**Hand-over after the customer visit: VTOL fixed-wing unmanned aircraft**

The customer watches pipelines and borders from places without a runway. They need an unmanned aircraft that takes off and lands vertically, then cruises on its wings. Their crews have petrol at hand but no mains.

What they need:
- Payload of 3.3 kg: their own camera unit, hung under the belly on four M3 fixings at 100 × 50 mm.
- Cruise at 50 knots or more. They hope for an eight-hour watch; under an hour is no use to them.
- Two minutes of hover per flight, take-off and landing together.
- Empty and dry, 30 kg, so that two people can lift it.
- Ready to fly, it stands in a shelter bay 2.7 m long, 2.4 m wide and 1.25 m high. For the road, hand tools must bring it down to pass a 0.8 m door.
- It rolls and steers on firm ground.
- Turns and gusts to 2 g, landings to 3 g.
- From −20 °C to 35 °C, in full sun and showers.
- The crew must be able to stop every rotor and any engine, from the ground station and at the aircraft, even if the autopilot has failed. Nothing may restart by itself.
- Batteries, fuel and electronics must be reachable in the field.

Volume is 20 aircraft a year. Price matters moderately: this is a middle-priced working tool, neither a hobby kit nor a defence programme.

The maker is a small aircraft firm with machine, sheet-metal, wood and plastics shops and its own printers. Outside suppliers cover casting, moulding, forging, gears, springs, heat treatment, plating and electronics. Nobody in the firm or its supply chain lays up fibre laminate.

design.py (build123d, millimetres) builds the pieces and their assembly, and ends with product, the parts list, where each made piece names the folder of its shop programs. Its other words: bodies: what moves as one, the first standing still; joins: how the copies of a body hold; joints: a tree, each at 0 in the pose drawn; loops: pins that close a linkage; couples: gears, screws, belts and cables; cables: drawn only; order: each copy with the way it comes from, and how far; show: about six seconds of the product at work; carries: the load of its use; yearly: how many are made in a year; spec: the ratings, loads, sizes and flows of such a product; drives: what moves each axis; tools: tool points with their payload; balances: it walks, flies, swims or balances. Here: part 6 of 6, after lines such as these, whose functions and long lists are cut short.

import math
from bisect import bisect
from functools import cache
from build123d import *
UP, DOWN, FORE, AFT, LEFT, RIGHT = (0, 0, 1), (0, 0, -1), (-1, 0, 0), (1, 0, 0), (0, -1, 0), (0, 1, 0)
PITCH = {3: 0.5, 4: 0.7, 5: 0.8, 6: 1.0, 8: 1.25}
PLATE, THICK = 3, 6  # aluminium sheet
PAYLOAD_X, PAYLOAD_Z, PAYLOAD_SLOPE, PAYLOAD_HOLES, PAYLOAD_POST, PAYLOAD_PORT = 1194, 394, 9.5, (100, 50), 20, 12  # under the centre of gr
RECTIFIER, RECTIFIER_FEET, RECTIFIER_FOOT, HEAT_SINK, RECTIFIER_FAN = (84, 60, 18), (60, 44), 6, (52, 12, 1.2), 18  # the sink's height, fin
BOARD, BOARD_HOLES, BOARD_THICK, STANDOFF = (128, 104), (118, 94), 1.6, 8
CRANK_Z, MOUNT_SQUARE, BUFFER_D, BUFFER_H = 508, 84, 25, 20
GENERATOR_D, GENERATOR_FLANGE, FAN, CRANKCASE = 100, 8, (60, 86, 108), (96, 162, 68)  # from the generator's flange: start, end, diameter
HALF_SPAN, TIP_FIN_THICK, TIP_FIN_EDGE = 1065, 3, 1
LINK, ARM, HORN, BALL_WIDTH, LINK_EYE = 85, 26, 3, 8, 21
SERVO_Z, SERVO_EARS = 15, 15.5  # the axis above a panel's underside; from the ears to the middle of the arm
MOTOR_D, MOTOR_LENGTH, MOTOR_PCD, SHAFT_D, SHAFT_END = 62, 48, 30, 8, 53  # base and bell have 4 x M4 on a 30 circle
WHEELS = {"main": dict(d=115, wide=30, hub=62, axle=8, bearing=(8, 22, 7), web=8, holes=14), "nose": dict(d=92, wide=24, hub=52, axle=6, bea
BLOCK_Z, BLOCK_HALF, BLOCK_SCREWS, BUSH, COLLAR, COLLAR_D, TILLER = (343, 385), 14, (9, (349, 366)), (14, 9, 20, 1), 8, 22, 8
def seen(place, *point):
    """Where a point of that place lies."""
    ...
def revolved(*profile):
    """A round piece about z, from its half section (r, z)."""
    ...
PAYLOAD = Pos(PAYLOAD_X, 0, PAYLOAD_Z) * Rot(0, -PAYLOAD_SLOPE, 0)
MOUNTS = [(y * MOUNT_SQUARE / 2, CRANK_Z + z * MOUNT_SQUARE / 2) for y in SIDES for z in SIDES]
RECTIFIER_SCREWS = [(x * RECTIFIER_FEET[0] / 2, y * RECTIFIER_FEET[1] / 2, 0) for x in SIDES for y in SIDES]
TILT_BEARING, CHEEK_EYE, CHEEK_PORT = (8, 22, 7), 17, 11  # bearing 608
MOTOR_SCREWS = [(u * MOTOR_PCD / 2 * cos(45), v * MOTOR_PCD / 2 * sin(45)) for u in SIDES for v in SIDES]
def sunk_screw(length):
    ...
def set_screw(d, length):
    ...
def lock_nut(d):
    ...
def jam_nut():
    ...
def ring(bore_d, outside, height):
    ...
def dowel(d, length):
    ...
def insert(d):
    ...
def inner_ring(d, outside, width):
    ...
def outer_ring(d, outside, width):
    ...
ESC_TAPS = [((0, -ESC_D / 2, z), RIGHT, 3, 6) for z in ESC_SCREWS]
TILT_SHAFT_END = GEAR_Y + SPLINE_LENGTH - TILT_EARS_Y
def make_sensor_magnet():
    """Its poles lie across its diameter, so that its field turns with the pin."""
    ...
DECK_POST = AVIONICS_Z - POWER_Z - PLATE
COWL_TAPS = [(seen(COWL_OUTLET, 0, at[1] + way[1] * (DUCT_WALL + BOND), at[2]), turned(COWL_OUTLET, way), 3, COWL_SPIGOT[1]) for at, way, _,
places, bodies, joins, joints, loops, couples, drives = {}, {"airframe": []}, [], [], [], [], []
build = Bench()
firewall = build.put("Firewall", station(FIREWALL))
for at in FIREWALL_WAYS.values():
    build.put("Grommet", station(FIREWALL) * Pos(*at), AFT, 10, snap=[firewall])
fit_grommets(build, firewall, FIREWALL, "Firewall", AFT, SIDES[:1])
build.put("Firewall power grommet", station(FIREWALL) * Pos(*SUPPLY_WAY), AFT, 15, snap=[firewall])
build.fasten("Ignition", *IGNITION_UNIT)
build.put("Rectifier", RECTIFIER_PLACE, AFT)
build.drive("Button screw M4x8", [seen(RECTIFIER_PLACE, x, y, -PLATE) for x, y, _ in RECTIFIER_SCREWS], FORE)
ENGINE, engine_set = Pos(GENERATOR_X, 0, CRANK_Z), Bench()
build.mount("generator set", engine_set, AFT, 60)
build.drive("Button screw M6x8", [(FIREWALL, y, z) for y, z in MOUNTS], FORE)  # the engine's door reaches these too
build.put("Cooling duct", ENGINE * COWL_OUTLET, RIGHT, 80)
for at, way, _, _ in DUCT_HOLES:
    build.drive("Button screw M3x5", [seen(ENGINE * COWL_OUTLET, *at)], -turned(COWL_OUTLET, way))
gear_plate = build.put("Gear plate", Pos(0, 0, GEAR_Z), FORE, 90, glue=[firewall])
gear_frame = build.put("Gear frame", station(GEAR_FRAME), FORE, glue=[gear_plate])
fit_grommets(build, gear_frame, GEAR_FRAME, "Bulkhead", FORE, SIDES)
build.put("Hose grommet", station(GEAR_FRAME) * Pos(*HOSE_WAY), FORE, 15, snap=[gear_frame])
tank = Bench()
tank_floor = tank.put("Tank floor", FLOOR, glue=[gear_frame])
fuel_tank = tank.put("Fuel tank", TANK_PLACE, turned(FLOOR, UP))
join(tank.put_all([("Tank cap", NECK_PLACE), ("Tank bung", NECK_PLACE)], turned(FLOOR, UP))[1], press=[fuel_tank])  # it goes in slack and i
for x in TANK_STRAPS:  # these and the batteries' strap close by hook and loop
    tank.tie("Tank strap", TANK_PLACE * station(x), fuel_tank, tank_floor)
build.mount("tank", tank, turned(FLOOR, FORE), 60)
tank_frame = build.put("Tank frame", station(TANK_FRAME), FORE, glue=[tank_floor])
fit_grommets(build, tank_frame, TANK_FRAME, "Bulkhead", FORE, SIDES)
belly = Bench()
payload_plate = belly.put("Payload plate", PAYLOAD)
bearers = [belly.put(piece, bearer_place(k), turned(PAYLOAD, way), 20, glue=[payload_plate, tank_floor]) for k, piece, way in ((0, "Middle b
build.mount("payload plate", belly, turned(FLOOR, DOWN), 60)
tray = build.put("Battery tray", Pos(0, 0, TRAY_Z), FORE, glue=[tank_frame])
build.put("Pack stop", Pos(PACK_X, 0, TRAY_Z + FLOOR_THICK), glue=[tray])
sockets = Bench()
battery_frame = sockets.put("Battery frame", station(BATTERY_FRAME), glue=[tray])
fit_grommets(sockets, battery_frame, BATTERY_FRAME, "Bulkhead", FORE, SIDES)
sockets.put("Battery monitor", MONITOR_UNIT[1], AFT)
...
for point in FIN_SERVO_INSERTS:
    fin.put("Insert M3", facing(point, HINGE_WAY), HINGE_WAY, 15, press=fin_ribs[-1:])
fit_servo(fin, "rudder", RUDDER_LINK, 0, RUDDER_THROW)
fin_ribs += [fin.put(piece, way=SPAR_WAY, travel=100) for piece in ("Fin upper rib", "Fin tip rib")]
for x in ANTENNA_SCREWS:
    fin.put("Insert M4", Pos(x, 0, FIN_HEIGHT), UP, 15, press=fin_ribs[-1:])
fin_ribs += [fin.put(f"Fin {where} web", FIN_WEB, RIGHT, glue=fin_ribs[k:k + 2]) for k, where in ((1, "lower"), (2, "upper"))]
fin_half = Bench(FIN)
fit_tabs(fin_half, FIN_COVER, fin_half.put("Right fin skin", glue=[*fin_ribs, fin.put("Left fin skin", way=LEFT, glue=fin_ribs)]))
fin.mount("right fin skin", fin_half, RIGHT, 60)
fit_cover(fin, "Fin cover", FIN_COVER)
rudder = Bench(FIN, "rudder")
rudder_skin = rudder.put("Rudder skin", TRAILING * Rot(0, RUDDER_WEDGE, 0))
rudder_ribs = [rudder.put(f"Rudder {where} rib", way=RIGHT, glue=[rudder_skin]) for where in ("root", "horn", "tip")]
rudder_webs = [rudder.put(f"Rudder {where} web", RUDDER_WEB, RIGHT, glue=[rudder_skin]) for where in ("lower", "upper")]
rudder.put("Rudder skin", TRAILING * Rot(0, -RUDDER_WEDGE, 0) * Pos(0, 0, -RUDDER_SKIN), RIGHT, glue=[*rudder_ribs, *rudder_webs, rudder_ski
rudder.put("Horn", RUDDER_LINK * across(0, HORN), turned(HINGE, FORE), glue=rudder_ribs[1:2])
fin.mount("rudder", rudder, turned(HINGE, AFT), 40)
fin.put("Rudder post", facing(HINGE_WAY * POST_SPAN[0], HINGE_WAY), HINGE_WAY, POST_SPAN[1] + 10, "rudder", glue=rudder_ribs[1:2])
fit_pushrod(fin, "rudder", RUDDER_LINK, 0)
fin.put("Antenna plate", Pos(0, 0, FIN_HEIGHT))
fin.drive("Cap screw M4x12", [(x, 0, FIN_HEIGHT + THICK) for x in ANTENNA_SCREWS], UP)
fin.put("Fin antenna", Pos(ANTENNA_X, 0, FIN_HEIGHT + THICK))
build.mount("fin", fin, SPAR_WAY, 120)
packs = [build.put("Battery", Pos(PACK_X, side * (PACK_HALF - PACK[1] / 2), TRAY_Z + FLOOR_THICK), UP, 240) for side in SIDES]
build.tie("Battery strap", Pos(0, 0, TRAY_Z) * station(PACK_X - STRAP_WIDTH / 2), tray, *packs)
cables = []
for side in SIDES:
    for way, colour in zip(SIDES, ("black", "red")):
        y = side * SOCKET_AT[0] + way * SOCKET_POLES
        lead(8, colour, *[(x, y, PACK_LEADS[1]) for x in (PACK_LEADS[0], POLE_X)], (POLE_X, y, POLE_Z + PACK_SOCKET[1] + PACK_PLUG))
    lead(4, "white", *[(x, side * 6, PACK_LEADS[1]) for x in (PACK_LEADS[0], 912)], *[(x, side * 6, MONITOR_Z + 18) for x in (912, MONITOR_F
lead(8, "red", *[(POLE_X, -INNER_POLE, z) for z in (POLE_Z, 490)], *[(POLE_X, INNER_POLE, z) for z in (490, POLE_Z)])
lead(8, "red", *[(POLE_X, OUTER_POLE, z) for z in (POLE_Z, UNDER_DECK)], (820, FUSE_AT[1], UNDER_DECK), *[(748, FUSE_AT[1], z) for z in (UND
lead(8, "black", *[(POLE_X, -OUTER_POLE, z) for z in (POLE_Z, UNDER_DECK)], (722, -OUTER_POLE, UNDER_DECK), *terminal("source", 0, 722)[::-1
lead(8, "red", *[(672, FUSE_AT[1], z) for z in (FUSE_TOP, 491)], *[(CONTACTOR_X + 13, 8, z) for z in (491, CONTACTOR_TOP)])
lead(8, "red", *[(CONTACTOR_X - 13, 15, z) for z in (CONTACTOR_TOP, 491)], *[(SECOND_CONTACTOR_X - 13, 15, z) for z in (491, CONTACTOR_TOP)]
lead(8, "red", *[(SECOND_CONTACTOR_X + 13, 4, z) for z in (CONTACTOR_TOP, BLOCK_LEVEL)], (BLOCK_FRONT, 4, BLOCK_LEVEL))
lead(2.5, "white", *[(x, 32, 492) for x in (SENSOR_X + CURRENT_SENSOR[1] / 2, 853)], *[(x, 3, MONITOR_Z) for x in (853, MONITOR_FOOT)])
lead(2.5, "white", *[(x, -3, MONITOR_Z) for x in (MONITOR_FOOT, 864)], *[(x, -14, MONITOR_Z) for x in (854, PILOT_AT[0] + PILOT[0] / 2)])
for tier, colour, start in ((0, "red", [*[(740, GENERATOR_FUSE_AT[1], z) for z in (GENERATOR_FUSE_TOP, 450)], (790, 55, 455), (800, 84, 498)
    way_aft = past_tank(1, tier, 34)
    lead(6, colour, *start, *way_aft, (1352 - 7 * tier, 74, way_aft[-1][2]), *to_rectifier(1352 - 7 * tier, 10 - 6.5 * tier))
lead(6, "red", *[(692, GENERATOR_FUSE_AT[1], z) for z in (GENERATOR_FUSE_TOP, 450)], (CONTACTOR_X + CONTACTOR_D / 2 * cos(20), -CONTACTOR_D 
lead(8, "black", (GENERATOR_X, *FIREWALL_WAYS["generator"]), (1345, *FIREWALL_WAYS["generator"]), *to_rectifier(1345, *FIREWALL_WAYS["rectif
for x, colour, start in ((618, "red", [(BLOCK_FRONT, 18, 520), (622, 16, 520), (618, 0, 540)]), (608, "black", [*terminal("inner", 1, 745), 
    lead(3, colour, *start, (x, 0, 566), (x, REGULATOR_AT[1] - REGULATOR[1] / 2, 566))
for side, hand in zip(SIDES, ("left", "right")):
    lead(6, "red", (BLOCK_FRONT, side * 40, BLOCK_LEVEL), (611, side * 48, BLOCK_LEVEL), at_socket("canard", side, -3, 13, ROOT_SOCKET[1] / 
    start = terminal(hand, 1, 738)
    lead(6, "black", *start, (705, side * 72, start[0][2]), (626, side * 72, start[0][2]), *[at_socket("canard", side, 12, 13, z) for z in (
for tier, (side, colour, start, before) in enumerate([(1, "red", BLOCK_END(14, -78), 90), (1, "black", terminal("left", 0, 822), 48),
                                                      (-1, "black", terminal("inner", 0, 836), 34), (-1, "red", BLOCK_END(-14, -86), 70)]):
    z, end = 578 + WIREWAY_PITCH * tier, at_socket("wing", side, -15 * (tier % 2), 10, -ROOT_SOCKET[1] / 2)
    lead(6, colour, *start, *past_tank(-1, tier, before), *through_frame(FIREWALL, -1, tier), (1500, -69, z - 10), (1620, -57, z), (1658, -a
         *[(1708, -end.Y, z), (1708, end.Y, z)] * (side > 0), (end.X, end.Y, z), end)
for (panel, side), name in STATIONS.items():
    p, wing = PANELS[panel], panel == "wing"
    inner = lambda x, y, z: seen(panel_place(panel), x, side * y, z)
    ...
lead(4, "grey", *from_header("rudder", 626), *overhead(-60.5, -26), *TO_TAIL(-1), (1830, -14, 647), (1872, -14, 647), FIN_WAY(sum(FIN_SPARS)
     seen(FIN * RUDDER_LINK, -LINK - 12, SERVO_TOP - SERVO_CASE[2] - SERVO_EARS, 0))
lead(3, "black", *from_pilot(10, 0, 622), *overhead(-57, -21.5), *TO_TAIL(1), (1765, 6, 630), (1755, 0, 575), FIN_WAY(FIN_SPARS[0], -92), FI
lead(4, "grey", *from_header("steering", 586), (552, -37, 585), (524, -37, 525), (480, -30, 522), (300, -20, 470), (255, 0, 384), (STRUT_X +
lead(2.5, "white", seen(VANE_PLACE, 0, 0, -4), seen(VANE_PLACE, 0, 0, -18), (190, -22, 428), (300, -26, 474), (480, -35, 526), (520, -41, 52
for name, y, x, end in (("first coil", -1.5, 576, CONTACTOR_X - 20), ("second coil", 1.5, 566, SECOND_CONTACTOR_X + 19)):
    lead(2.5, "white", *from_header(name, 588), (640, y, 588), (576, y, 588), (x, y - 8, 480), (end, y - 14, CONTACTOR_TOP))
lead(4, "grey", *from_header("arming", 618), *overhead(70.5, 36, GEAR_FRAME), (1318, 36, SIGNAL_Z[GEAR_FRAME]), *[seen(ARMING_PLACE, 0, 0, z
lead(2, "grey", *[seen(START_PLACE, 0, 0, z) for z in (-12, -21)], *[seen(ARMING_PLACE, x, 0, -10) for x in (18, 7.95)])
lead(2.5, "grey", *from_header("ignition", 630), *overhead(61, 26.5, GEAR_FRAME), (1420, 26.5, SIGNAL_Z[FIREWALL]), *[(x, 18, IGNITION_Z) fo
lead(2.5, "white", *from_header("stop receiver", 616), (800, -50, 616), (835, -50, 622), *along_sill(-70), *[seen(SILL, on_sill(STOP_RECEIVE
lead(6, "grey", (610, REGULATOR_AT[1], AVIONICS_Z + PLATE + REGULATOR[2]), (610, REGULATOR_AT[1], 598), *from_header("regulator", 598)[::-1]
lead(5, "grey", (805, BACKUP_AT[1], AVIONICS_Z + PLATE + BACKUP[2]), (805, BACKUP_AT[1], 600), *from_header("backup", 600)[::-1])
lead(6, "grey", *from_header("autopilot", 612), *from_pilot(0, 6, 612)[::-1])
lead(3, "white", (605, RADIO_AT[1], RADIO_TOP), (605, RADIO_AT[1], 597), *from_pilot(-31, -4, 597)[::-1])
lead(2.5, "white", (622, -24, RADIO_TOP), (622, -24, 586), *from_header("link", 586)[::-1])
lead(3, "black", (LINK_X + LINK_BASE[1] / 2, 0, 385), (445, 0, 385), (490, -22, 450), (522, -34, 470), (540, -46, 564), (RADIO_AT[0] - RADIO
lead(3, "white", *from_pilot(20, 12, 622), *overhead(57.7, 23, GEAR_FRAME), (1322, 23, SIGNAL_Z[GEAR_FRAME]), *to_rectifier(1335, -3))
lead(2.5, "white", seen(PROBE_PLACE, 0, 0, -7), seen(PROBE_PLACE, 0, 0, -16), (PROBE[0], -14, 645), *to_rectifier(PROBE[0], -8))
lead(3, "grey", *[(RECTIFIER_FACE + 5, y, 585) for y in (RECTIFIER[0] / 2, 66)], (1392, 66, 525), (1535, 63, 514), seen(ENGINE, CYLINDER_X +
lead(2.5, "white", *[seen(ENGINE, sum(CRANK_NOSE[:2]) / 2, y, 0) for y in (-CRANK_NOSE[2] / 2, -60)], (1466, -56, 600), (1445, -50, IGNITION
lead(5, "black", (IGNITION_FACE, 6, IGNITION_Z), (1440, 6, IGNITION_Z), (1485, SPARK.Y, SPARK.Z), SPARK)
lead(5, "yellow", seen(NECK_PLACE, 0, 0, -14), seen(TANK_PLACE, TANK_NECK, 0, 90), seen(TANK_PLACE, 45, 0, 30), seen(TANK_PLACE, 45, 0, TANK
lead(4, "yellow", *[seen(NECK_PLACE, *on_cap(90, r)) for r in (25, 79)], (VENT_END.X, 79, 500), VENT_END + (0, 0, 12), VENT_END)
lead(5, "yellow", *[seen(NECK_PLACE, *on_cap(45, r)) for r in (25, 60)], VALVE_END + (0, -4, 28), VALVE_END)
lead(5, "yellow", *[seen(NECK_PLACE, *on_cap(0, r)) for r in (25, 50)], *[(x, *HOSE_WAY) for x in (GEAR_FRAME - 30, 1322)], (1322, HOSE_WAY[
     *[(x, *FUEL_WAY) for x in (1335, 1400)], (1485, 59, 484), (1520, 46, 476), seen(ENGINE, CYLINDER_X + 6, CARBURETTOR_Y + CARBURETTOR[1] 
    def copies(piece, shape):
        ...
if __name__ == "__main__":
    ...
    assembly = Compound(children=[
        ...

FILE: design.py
        *copies("Dowel 4x14", dowel(4, 14)),  # Dowel 4x14
        *copies("Sunk screw M3x12", sunk_screw(12)),  # Sunk screw M3x12
        *copies("Set screw M4x5", set_screw(4, 5)),  # Set screw M4x5
        *copies("Set screw M4x6", set_screw(4, 6)),  # Set screw M4x6
        *copies("Nut M3", jam_nut()),  # Nut M3
        *copies("Lock nut M6", lock_nut(6)),  # Lock nut M6
        *copies("Lock nut M8", lock_nut(8)),  # Lock nut M8
        *copies("Washer M8", ring(8.4, 16, 1.6)),  # Washer M8
        *copies("Insert M3", insert(3)),  # Insert M3
        *copies("Insert M4", insert(4)),  # Insert M4
        *copies("Pushrod", revolved((0, 0), (1.5, 0), (1.5, -60), (0, -60))),  # Pushrod
        *copies("Sensor magnet", make_sensor_magnet()),  # Sensor magnet
        *copies("Bearing 608 inner", inner_ring(*TILT_BEARING)),  # Bearing 608 inner
        *copies("Bearing 608 outer", outer_ring(*TILT_BEARING)),  # Bearing 608 outer
        *copies("Bearing 626 inner", inner_ring(*WHEELS["nose"]["bearing"])),  # Bearing 626 inner
        *copies("Bearing 626 outer", outer_ring(*WHEELS["nose"]["bearing"])),  # Bearing 626 outer
    ])


def thread(d, start, way, length, male=False):
    return {"male": male, "d": d, "pitch": PITCH[d], "from": list(start), "to": list(Vector(*start) + Vector(*way) * length)}


def made(material, finish, *names):
    return {name: {"folder": name.lower().replace(" ", "_"), "material": material, "finish": finish} for name in names}


def bought(name, material, finish, grams, threads=None):
    return {"bought": name, "material": material, "finish": finish, "grams": grams, **({"threads": threads} if threads else {})}


OUTRUNNER = "brushless outrunner motor 62 x 48, stator 54 x 29, 240 KV, 4 kW and 5.5 kW for 30 s, 4 x M4 on 30 in base and bell, shaft stub 8 x 5, with bullet plugs"
TILT_ACTUATOR = "brushless steel-geared servo, standard case 40 x 20 with ears 49.5 x 10, spline 25T with M3, 7.4 V, 270 deg, 5 N m, sealed"
FOAM_STRIP = "self-adhesive closed-cell sealing strip 6 x 3, EPDM, cut to length"
SERVO = "metal-geared servo, standard size, 7.4 V, 3.2 N m, with aluminium arm"
GENERATOR_SET = "two-stroke generator set 60 cc, 58 V 3.5 kW, with starter, fan, cowl, silencer, throttle servo and crank pickup"
PACK_CONNECTOR = "keyed anti-spark plug and panel socket, 2 poles, 250 A and 400 A for 30 s"
BUFFER = "rubber buffer mount 25 x 20 M6, stud 18 mm and tapped hole"
STOPPER = "expanding tank stopper 25 with filter clunk, feed and filling nipples and vent valve"
SPINS = {"front left": 1, "front right": -1, "rear left": 1, "rear right": -1}  # diagonal rotors turn alike in hover
SURFACES = ["left elevator", "right elevator", "left elevon", "right elevon", "rudder"]


def flying(tilt, turns, throw):
    return {**{name + " tilt": tilt for name in SPINS}, **{name + " rotor": 360 * turns * way for name, way in SPINS.items()}, **{name: throw for name in SURFACES}}


product = {
    "name": "VTOL fixed-wing unmanned aircraft",
    "yearly": 20,
    "pieces": {
        **made("ASA", "white paint", "Left shell", "Right shell", "Nose hatch", "Main hatch", "Left wing top", "Right wing top", "Left wing bottom", "Right wing bottom", "Left canard top",
               "Right canard top", "Left canard bottom", "Right canard bottom"),
        **made("ASA", "black paint", "Left fin skin", "Right fin skin", "Rudder skin"),
        **made("ASA", "white plastic", "Servo cover", "Hinge web", "Sill deck"),
        **made("ASA", "black plastic", "Rudder lower web", "Rudder upper web", "Fin lower web", "Fin upper web"),
        **made("plywood", "birch", "Canard frame", "Battery frame", "Tank frame", "Gear frame", "Wing frame", "Front keel", "Rear keel", "Front spine", "Rear spine", "Longeron", "Tank floor",
               "Middle bearer", "Rear bearer", "Root rib", "Rib", "Battery tray", "Pack stop"),
        **made("plywood", "white paint", "Canard tip"),
        **made("phenolic laminate", "grey plastic", "Hinge rib", "Hinge bracket"),
        **made("plywood", "black paint", "Tip fin"),
        **made("PA12", "white paint", "Control section", "Equipment door", "Engine door"),
        **made("PA12", "grey plastic", "Nose hatch front land", "Nose hatch rear land", "Main hatch front land", "Main hatch rear land", "Equipment door lower land",
               "Equipment door upper land", "Engine door front land", "Engine door lower land", "Engine door upper land"),
        **made("PA12", "black plastic", "Bar holder", "Socket holder", "Tail frame", "Antenna clip", "Spar nose", "Fin root rib", "Fin lower rib", "Fin servo rib", "Fin upper rib", "Fin tip rib",
               "Rudder root rib", "Rudder horn rib", "Rudder tip rib"),
        **made("HDPE", "white plastic", "Fuel tank"),
        **made("aluminium 6061-T6", "aluminium", "Nose frame", "Firewall", "Equipment rail", "Wing plate", "Payload plate", "Contactor plate", "Power deck", "Avionics deck", "Boom rib",
               "Servo rib", "Servo post", "Cover tab", "Wing tip rib", "Canard hardpoint", "Wing hardpoint", "Horn", "Antenna plate", "Fork plate", "Wing spar",
               "Canard spar", "Joiner", "Wing rear spar", "Canard rear spar", "Elevon tube", "Elevator tube", "Boom", "Boom saddle", "Boom clamp", "Boom plug", "Plain cheek", "Stop cheek",
               "Cradle", "Main hub", "Nose hub", "Knuckle", "Steering block", "Tiller", "Nose deck", "Canard boom rib", "Cooling duct"),
        **made("aluminium 7075-T6", "black paint", "Main leg"),
        **made("aluminium 7075-T6", "aluminium", "Propeller adapter", "Gear plate", "Fin spar", "Rudder post"),
        **made("case-hardening steel 16MnCr5", "blackened steel", "Sector gear", "Pinion"),
        **made("alloy steel 42CrMo4", "nickel", "Nose strut"),
        **made("stainless steel 303", "stainless steel", "Pivot pin"),
        **made("copper", "tin", "Bus bar"),
        **made("FR4", "green", "Servo board"),
        "Fin cover": {"folder": "servo_cover", "material": "ASA", "finish": "black plastic"},
        "Motor base": bought(OUTRUNNER, "aluminium", "aluminium", 80, [thread(4, (x, y, 0), UP, 7) for x, y in MOTOR_SCREWS]),
        "Motor windings": bought(OUTRUNNER, "copper on silicon steel", "copper", 275),
        "Motor bell": bought(OUTRUNNER, "aluminium and steel", "steel", 198, [thread(4, (x, y, MOTOR_LENGTH), DOWN, 6) for x, y in MOTOR_SCREWS]),
        "Right-hand propeller": bought("carbon propeller 18 x 12, bore 8 and two holes 3 on 20, right-hand", "carbon laminate", "black plastic", 62),
        "Left-hand propeller": bought("carbon propeller 18 x 12, bore 8 and two holes 3 on 20, left-hand", "carbon laminate", "black plastic", 62),
        "Tilt servo case": bought(TILT_ACTUATOR, "aluminium", "black anodised", 83),
        "Tilt servo output": bought(TILT_ACTUATOR, "steel", "steel", 1.6, [thread(3, (0, 0, TILT_SHAFT_END), DOWN, 6)]),
        "Angle sensor": bought("absolute magnetic angle sensor, 14 bit, sealed", "PA6-GF30", "black plastic", 6),
        "Servo case": bought(SERVO, "aluminium", "black anodised", 64),
        "Servo arm": bought(SERVO, "aluminium", "aluminium", 4, [thread(3, (0, ARM, SERVO_EARS + HORN / 2), DOWN, HORN)]),
        "Ball link": bought("ball link M3, bore 3", "aluminium", "black anodised", 2, [thread(3, (LINK_EYE, 0, 0), FORE, 10)]),
        "Link ball": bought("ball link M3, bore 3", "steel", "chrome", 1.5),
        "Shim": bought("shim rings 8 x 14, DIN 988, stacked to 1.4", "steel", "steel", 1.1),
        "Hard dowel 4x20": bought("hardened dowel pin 4 m6 x 20, steel, ISO 8734", "hardened steel, 60 HRC", "steel", 2),
        "Wide washer M3": bought("large washer ISO7093 M3, 9 x 0.8, zinc steel", "mild steel", "zinc steel", 0.35),
        "Wide washer M5": bought("large washer ISO7093 M5, 15 x 1.2, stainless", "stainless steel 304", "stainless steel", 1.5),
        "Spring washer M6": bought("conical spring washer DIN 6796 M6, 14 x 1.5, pressed flat", "spring steel", "zinc steel", 1.4),
        "Main sleeve": bought("spacer sleeve 8.2 x 12 x 8", "aluminium", "aluminium", 1.3),
        "Nose sleeve": bought("spacer sleeve 6.2 x 10 x 7", "aluminium", "aluminium", 0.9),
        "Main tyre": bought("model aircraft tyre 115 x 30, foam-filled", "rubber", "black rubber", 105),
        "Nose tyre": bought("model aircraft tyre 92 x 24, foam-filled", "rubber", "black rubber", 55),
        "Flanged bush": bought("flanged plain bush 12 x 14 x 9, flange 20", "acetal (POM)", "grey plastic", 0.8),
        "Shaft collar": bought("set collar 12 x 22 x 8, M4", "steel", "zinc steel", 16, [thread(4, (-COLLAR_D / 2, 0, COLLAR / 2), AFT, 5)]),
        "Boom cap": bought("ribbed plug for tube dia. 50 x 1-2.5", "HDPE", "black plastic", 11),
        "Generator": bought(GENERATOR_SET, "aluminium and copper", "aluminium", 1500, [thread(6, (0, y, z - CRANK_Z), AFT, GENERATOR_FLANGE) for y, z in MOUNTS]),
        "Engine": bought(GENERATOR_SET, "aluminium", "aluminium", 1550),
        "Carburettor": bought(GENERATOR_SET, "aluminium", "aluminium", 130),
        "Silencer": bought(GENERATOR_SET, "stainless steel 304", "stainless steel", 240),
        "Engine cowl": bought(GENERATOR_SET, "aluminium", "aluminium", 160, [thread(d, at, way, depth) for at, way, d, depth in COWL_TAPS]),
        "Buffer stud": bought(BUFFER, "zinc steel", "zinc steel", 11.3, [thread(6, (0, 0, 0), DOWN, 18, True)]),
        "Buffer rubber": bought(BUFFER, "rubber CR", "black rubber", 8.8),
        "Buffer nut": bought(BUFFER, "zinc steel", "zinc steel", 8.4, [thread(6, (0, 0, BUFFER_H), DOWN, 6)]),
        "Rectifier": bought("generator rectifier, starter and governor 57.4 V 65 A, with charge limit, heat sink 0.3 K/W, sealed fan 60 mm 3 W and four M4 feet on 60 x 44", "aluminium",
                            "black anodised", 380, [thread(4, foot, UP, RECTIFIER_FOOT + 1) for foot in RECTIFIER_SCREWS]),
        "Ignition": bought("electronic ignition 7.4 V 0.6 A with supply filter, sealed", "aluminium", "aluminium", 95),
        "Tank cap": bought(STOPPER, "aluminium", "red anodised", 30),
        "Tank bung": bought(STOPPER, "rubber FKM", "black rubber", 8),
        "Vent nipple": bought("flush elbow vent for hose 4, with flame gauze", "aluminium", "aluminium", 2),
        "Fuel valve": bought("flush self-sealing fuelling valve for hose 5", "aluminium", "aluminium", 6),
        "Tank strap": bought("webbing strap 25 mm with hook and loop, 750 long", "fabric", "black fabric", 18),
        "Battery strap": bought("webbing strap 25 mm with hook and loop, 750 long", "fabric", "red fabric", 18),
        "Battery": bought("lithium polymer pack 7S 25.9 V 10 Ah 45 C, with protection and thermistor", "lithium polymer", "blue plastic", 1600),
        "Backup battery": bought("lithium iron phosphate pack 2S 6.6 V 2.1 Ah 20 C, with protection and thermistor", "lithium iron phosphate", "blue plastic", 110),
        "Main fuse": bought("covered MEGA fuse holder 120 x 42 x 40 with a 400 A 70 V link, studs M8", "PBT-GF30 V0", "red plastic", 130),
        "Generator fuse": bought("covered MIDI fuse holder 76 x 30 x 28 with an 80 A 70 V link, studs M5", "PBT-GF30 V0", "red plastic", 42),
        "Current sensor": bought("Hall current sensor 500 A, 5 V, eye 14", "PBT-GF30 V0", "blue plastic", 35),
        "Contactor": bought("sealed contactor 500 A 100 V, dia. 58 x 72, feet M5 on 68, coil 6-9 V 3 W with economiser, with pre-charge", "PBT-GF30 V0", "black plastic", 430),
        "Fuse block": bought("covered fuse block 80 V, with four bolted fuses of 125 A and one of 30 A", "PBT-GF30 V0", "red plastic", 130),
        "Battery monitor": bought("battery monitor 14S with balancer, two thermistor inputs and CAN", "PC V0", "grey plastic", 25),
        "Pack socket": bought(PACK_CONNECTOR, "PA6-GF30 V0", "black plastic", 28),
        "Pack plug": bought(PACK_CONNECTOR, "PA6-GF30 V0", "black plastic", 24),
        "Speed controller": bought("brushless speed controller 14S 120 A for tube arms of 50, two M3 in its case, CAN, sensorless, with electric brake and bullet sockets", "aluminium", "red anodised", 150,
                                   [thread(d, at, way, depth) for at, way, d, depth in ESC_TAPS]),
        "Regulator": bought("step-down regulator 60 V to 7.4 V 40 A, with current limit and ideal-diode output", "aluminium", "blue anodised", 90),
        "Data link": bought("data link radio 900 MHz with SMA socket and run output, 6-9 V 5 W", "aluminium", "grey anodised", 70),
        "Stop receiver": bought("flight termination receiver 433 MHz with built-in antenna and run output, 6-9 V 0.5 W", "PC V0", "red plastic", 18),
        "Link antenna": bought("half-wave dipole 900 MHz on a flange, SMA", "ASA", "black plastic", 22),
        "Autopilot": bought("autopilot with inertial unit and air data, 7.4 V 4 W", "aluminium", "orange anodised", 80),
        "Damping pad": bought("self-adhesive damping foam 5 mm", "foam", "grey foam", 2),
        "Standoff": bought("male-female hexagon standoff M3 x 8 + 6", "brass", "brass", 1.8, [thread(3, (0, 0, 0), DOWN, 6, True), thread(3, (0, 0, STANDOFF), DOWN, 6)]),
        "Deck post": bought("male-female hexagon standoff M3 x 50 + 6", "aluminium", "aluminium", 3.5, [thread(3, (0, 0, 0), DOWN, 6, True), thread(3, (0, 0, DECK_POST), DOWN, 6)]),
        "Payload post": bought("male-female hexagon standoff M3 x 20 + 6", "stainless steel 303", "stainless steel", 4, [thread(3, (0, 0, 0), DOWN, 6, True), thread(3, (0, 0, PAYLOAD_POST), DOWN, 6)]),
        "Ring terminal 2.5": bought("bare ring terminal 2.5 mm2, M6", "copper, tinned", "tin", 1.8),
        "Ring terminal 10": bought("bare ring terminal 10 mm2, M6", "copper, tinned", "tin", 3.6),
        "Ring terminal 25": bought("bare ring terminal 25 mm2, M6", "copper, tinned", "tin", 6.6),
        "Arming plug": bought("sealed arming socket, 4 poles of 5 A, with locking plug of two loops", "PA6-GF30 V0", "red plastic", 10),
        "Start button": bought("sealed push button 12 mm, momentary, 1 NO", "PA6-GF30 V0", "green plastic", 4),
        "Port plug": bought("blind grommet for hole 70 in sheet 3", "rubber NBR", "black rubber", 12),
        "Nose hatch seal": bought(FOAM_STRIP, "foam", "black foam", 3),
        "Main hatch seal": bought(FOAM_STRIP, "foam", "black foam", 4),
        "Equipment door seal": bought(FOAM_STRIP, "foam", "black foam", 2.5),
        "Hose grommet": bought("grommet 11 x 14 x 6", "rubber FKM", "black rubber", 0.9),
        "Grommet": bought("grommet 11 x 14 x 3", "rubber FKM", "black rubber", 0.6),
        "Large rib grommet": bought("oval grommet 28 x 20 x 3", "rubber FKM", "black rubber", 1.3),
        "Small rib grommet": bought("oval grommet 24 x 14 x 3", "rubber FKM", "black rubber", 1),
        "Firewall signal grommet": bought("oval grommet 24 x 12 x 3", "rubber FKM", "black rubber", 0.9),
        "Firewall power grommet": bought("oval grommet 31 x 10 x 3", "rubber FKM", "black rubber", 1),
        "Bulkhead signal grommet": bought("oval grommet 24 x 12 x 6", "rubber FKM", "black rubber", 1.3),
        "Bulkhead power grommet": bought("oval grommet 31 x 10 x 6", "rubber FKM", "black rubber", 1.5),
        "Root plug": bought("blind-mate plug, 2 poles of 120 A and 8 of 9 A", "PA6-GF30 V0", "black plastic", 20),
        "Root socket": bought("floating blind-mate socket, 2 poles of 120 A and 8 of 9 A", "PA6-GF30 V0", "black plastic", 32),

        "Boom connector": bought("sealed blind-mate plug for hole 24, side entry, 2 poles of 120 A and 6 of 9 A", "PA6-GF30 V0", "black plastic", 18),
        "Boom socket": bought("sealed floating blind-mate socket, side entry, 2 poles of 120 A and 6 of 9 A", "PA6-GF30 V0", "black plastic", 14),
        "Fin antenna": bought("satellite antenna and compass 70 mm, M5 stud", "ASA", "black plastic", 55, [thread(5, (0, 0, 0), DOWN, THICK, True)]),
        "Tip antenna": bought("satellite antenna 44 mm", "ASA", "black plastic", 25),
        "Air vane": bought("angle-of-attack vane with its sensor", "PA6-GF30", "black plastic", 25),
        "Air probe": bought("pitot-static probe on a mast, with its sensor", "stainless steel 304", "dark grey anodised", 20),
        "Cap screw M3x12": {"bought": "ISO4762 M3x12"},
        "Cap screw M3x16": {"bought": "ISO4762 M3x16"},
        "Cap screw M4x10": {"bought": "ISO4762 M4x10"},
        "Cap screw M4x12": {"bought": "ISO4762 M4x12"},
        "Cap screw M4x40": {"bought": "ISO4762 M4x40"},
        "Cap screw M6x16": {"bought": "ISO4762 M6x16"},
        "Cap screw M6x50": {"bought": "ISO4762 M6x50"},
        "Cap screw M8x50": {"bought": "ISO4762 M8x50"},
        "Button screw M3x5": {"bought": "ISO7380 M3x5"},
        "Button screw M3x6": {"bought": "ISO7380 M3x6"},
        "Button screw M3x8": {"bought": "ISO7380 M3x8"},
        "Button screw M4x8": {"bought": "ISO7380 M4x8"},
        "Button screw M4x10": {"bought": "ISO7380 M4x10"},
        "Button screw M4x16": {"bought": "ISO7380 M4x16"},
        "Button screw M5x8": {"bought": "ISO7380 M5x8"},
        "Button screw M5x12": {"bought": "ISO7380 M5x12"},
        "Button screw M5x30": {"bought": "ISO7380 M5x30"},
        "Button screw M6x8": {"bought": "ISO7380 M6x8"},
        "Button screw M6x20": {"bought": "ISO7380 M6x20"},
        "Flanged screw M3x8": bought("flanged button head screw ISO 7380-2 M3 x 8, A2, with locking patch and white head", "stainless steel 304", "white paint", 0.7, [thread(3, (0, 0, 0), DOWN, 8, True)]),
        "Flanged screw M4x8": bought("flanged button head screw ISO 7380-2 M4 x 8, A2, with locking patch, black", "stainless steel 304", "blackened steel", 1.4, [thread(4, (0, 0, 0), DOWN, 8, True)]),
        "Dowel 3x10": {"bought": "ISO2338 3x10"},
        "Dowel 3x24": {"bought": "ISO2338 3x24"},
        "Dowel 4x8": {"bought": "ISO2338 4x8"},
        "Dowel 4x14": {"bought": "ISO2338 4x14"},
        "Sunk screw M3x12": {"bought": "ISO10642 M3x12"},
        "Set screw M4x5": {"bought": "ISO4026 M4x5"},
        "Set screw M4x6": {"bought": "ISO4026 M4x6"},
        "Nut M3": {"bought": "ISO4032 M3"},
        "Lock nut M6": {"bought": "ISO7040 M6"},
        "Lock nut M8": {"bought": "ISO7040 M8"},
        "Washer M8": {"bought": "ISO7089 M8"},
        "Insert M3": {"bought": "INSERT M3x5"},
        "Insert M4": {"bought": "INSERT M4x6"},
        "Pushrod": {"bought": "ROD M3x60"},
        "Sensor magnet": bought("encoder magnet, disc 5 x 2, N35H, diametrically magnetised", "neodymium", "nickel", 0.3),
        "Bearing 608 inner": {"bought": "BEARING 608"},
        "Bearing 608 outer": {"bought": "BEARING 608"},
        "Bearing 626 inner": {"bought": "BEARING 626"},
        "Bearing 626 outer": {"bought": "BEARING 626"},
    },
    "bodies": bodies,
    "joins": joins,
    "joints": joints,
    "loops": loops,
    "couples": couples,
    "drives": drives,
    "tools": [{"on": payload_plate, "at": list(seen(PAYLOAD, 0, 0, -PAYLOAD_POST)), "payload_kg": 3.3}],
    "carries": [{"on": [payload_plate], "newtons": 33}, {"on": [tank_floor], "newtons": 86}],  # payload, and the full tank at 2.3 g
    "balances": True,
    "cables": cables,
    "order": build.steps,
    "show": [{"move": {**flying(90, 0, 0), "nose steering": 20}, "seconds": 1.5},  # rotors up
             {"move": {**flying(90, 4, 0), "nose steering": 0}, "seconds": 1.5, "steady": True},  # hover
             {"move": flying(0, 9, 15), "seconds": 2, "steady": True},  # transition
             {"move": flying(0, 12, -15), "seconds": 1, "steady": True},  # cruise
             {"move": flying(0, 14, 0), "seconds": 0.6, "steady": True}],
    # With skins of ASA the painted pieces weigh 33.2 kg, the harness 2 and the adhesive 0.3; the payload and 3.2 kg of petrol, 4.3 l of the tank's 5, bring that to 42 kg.
    # So loaded, its centre of gravity lies at x = 1183, 140 ahead of the neutral point, and each rotor carries a quarter.
    # It cruises on the front rotors, whose wash adds a fifth to the pressure on the canard: its lift coefficient is then 0.9 at 60 knots, and 1.3 in a 45 degree turn.
    "spec": {"size": [2410, 2 * HALF_SPAN, 1100], "grams": 30000, "volts": 52, "hot": {"Engine-1": 180, "Silencer-1": 300, "Generator-1": 100, "Carburettor-1": 60, "Engine cowl-1": 80}},
}
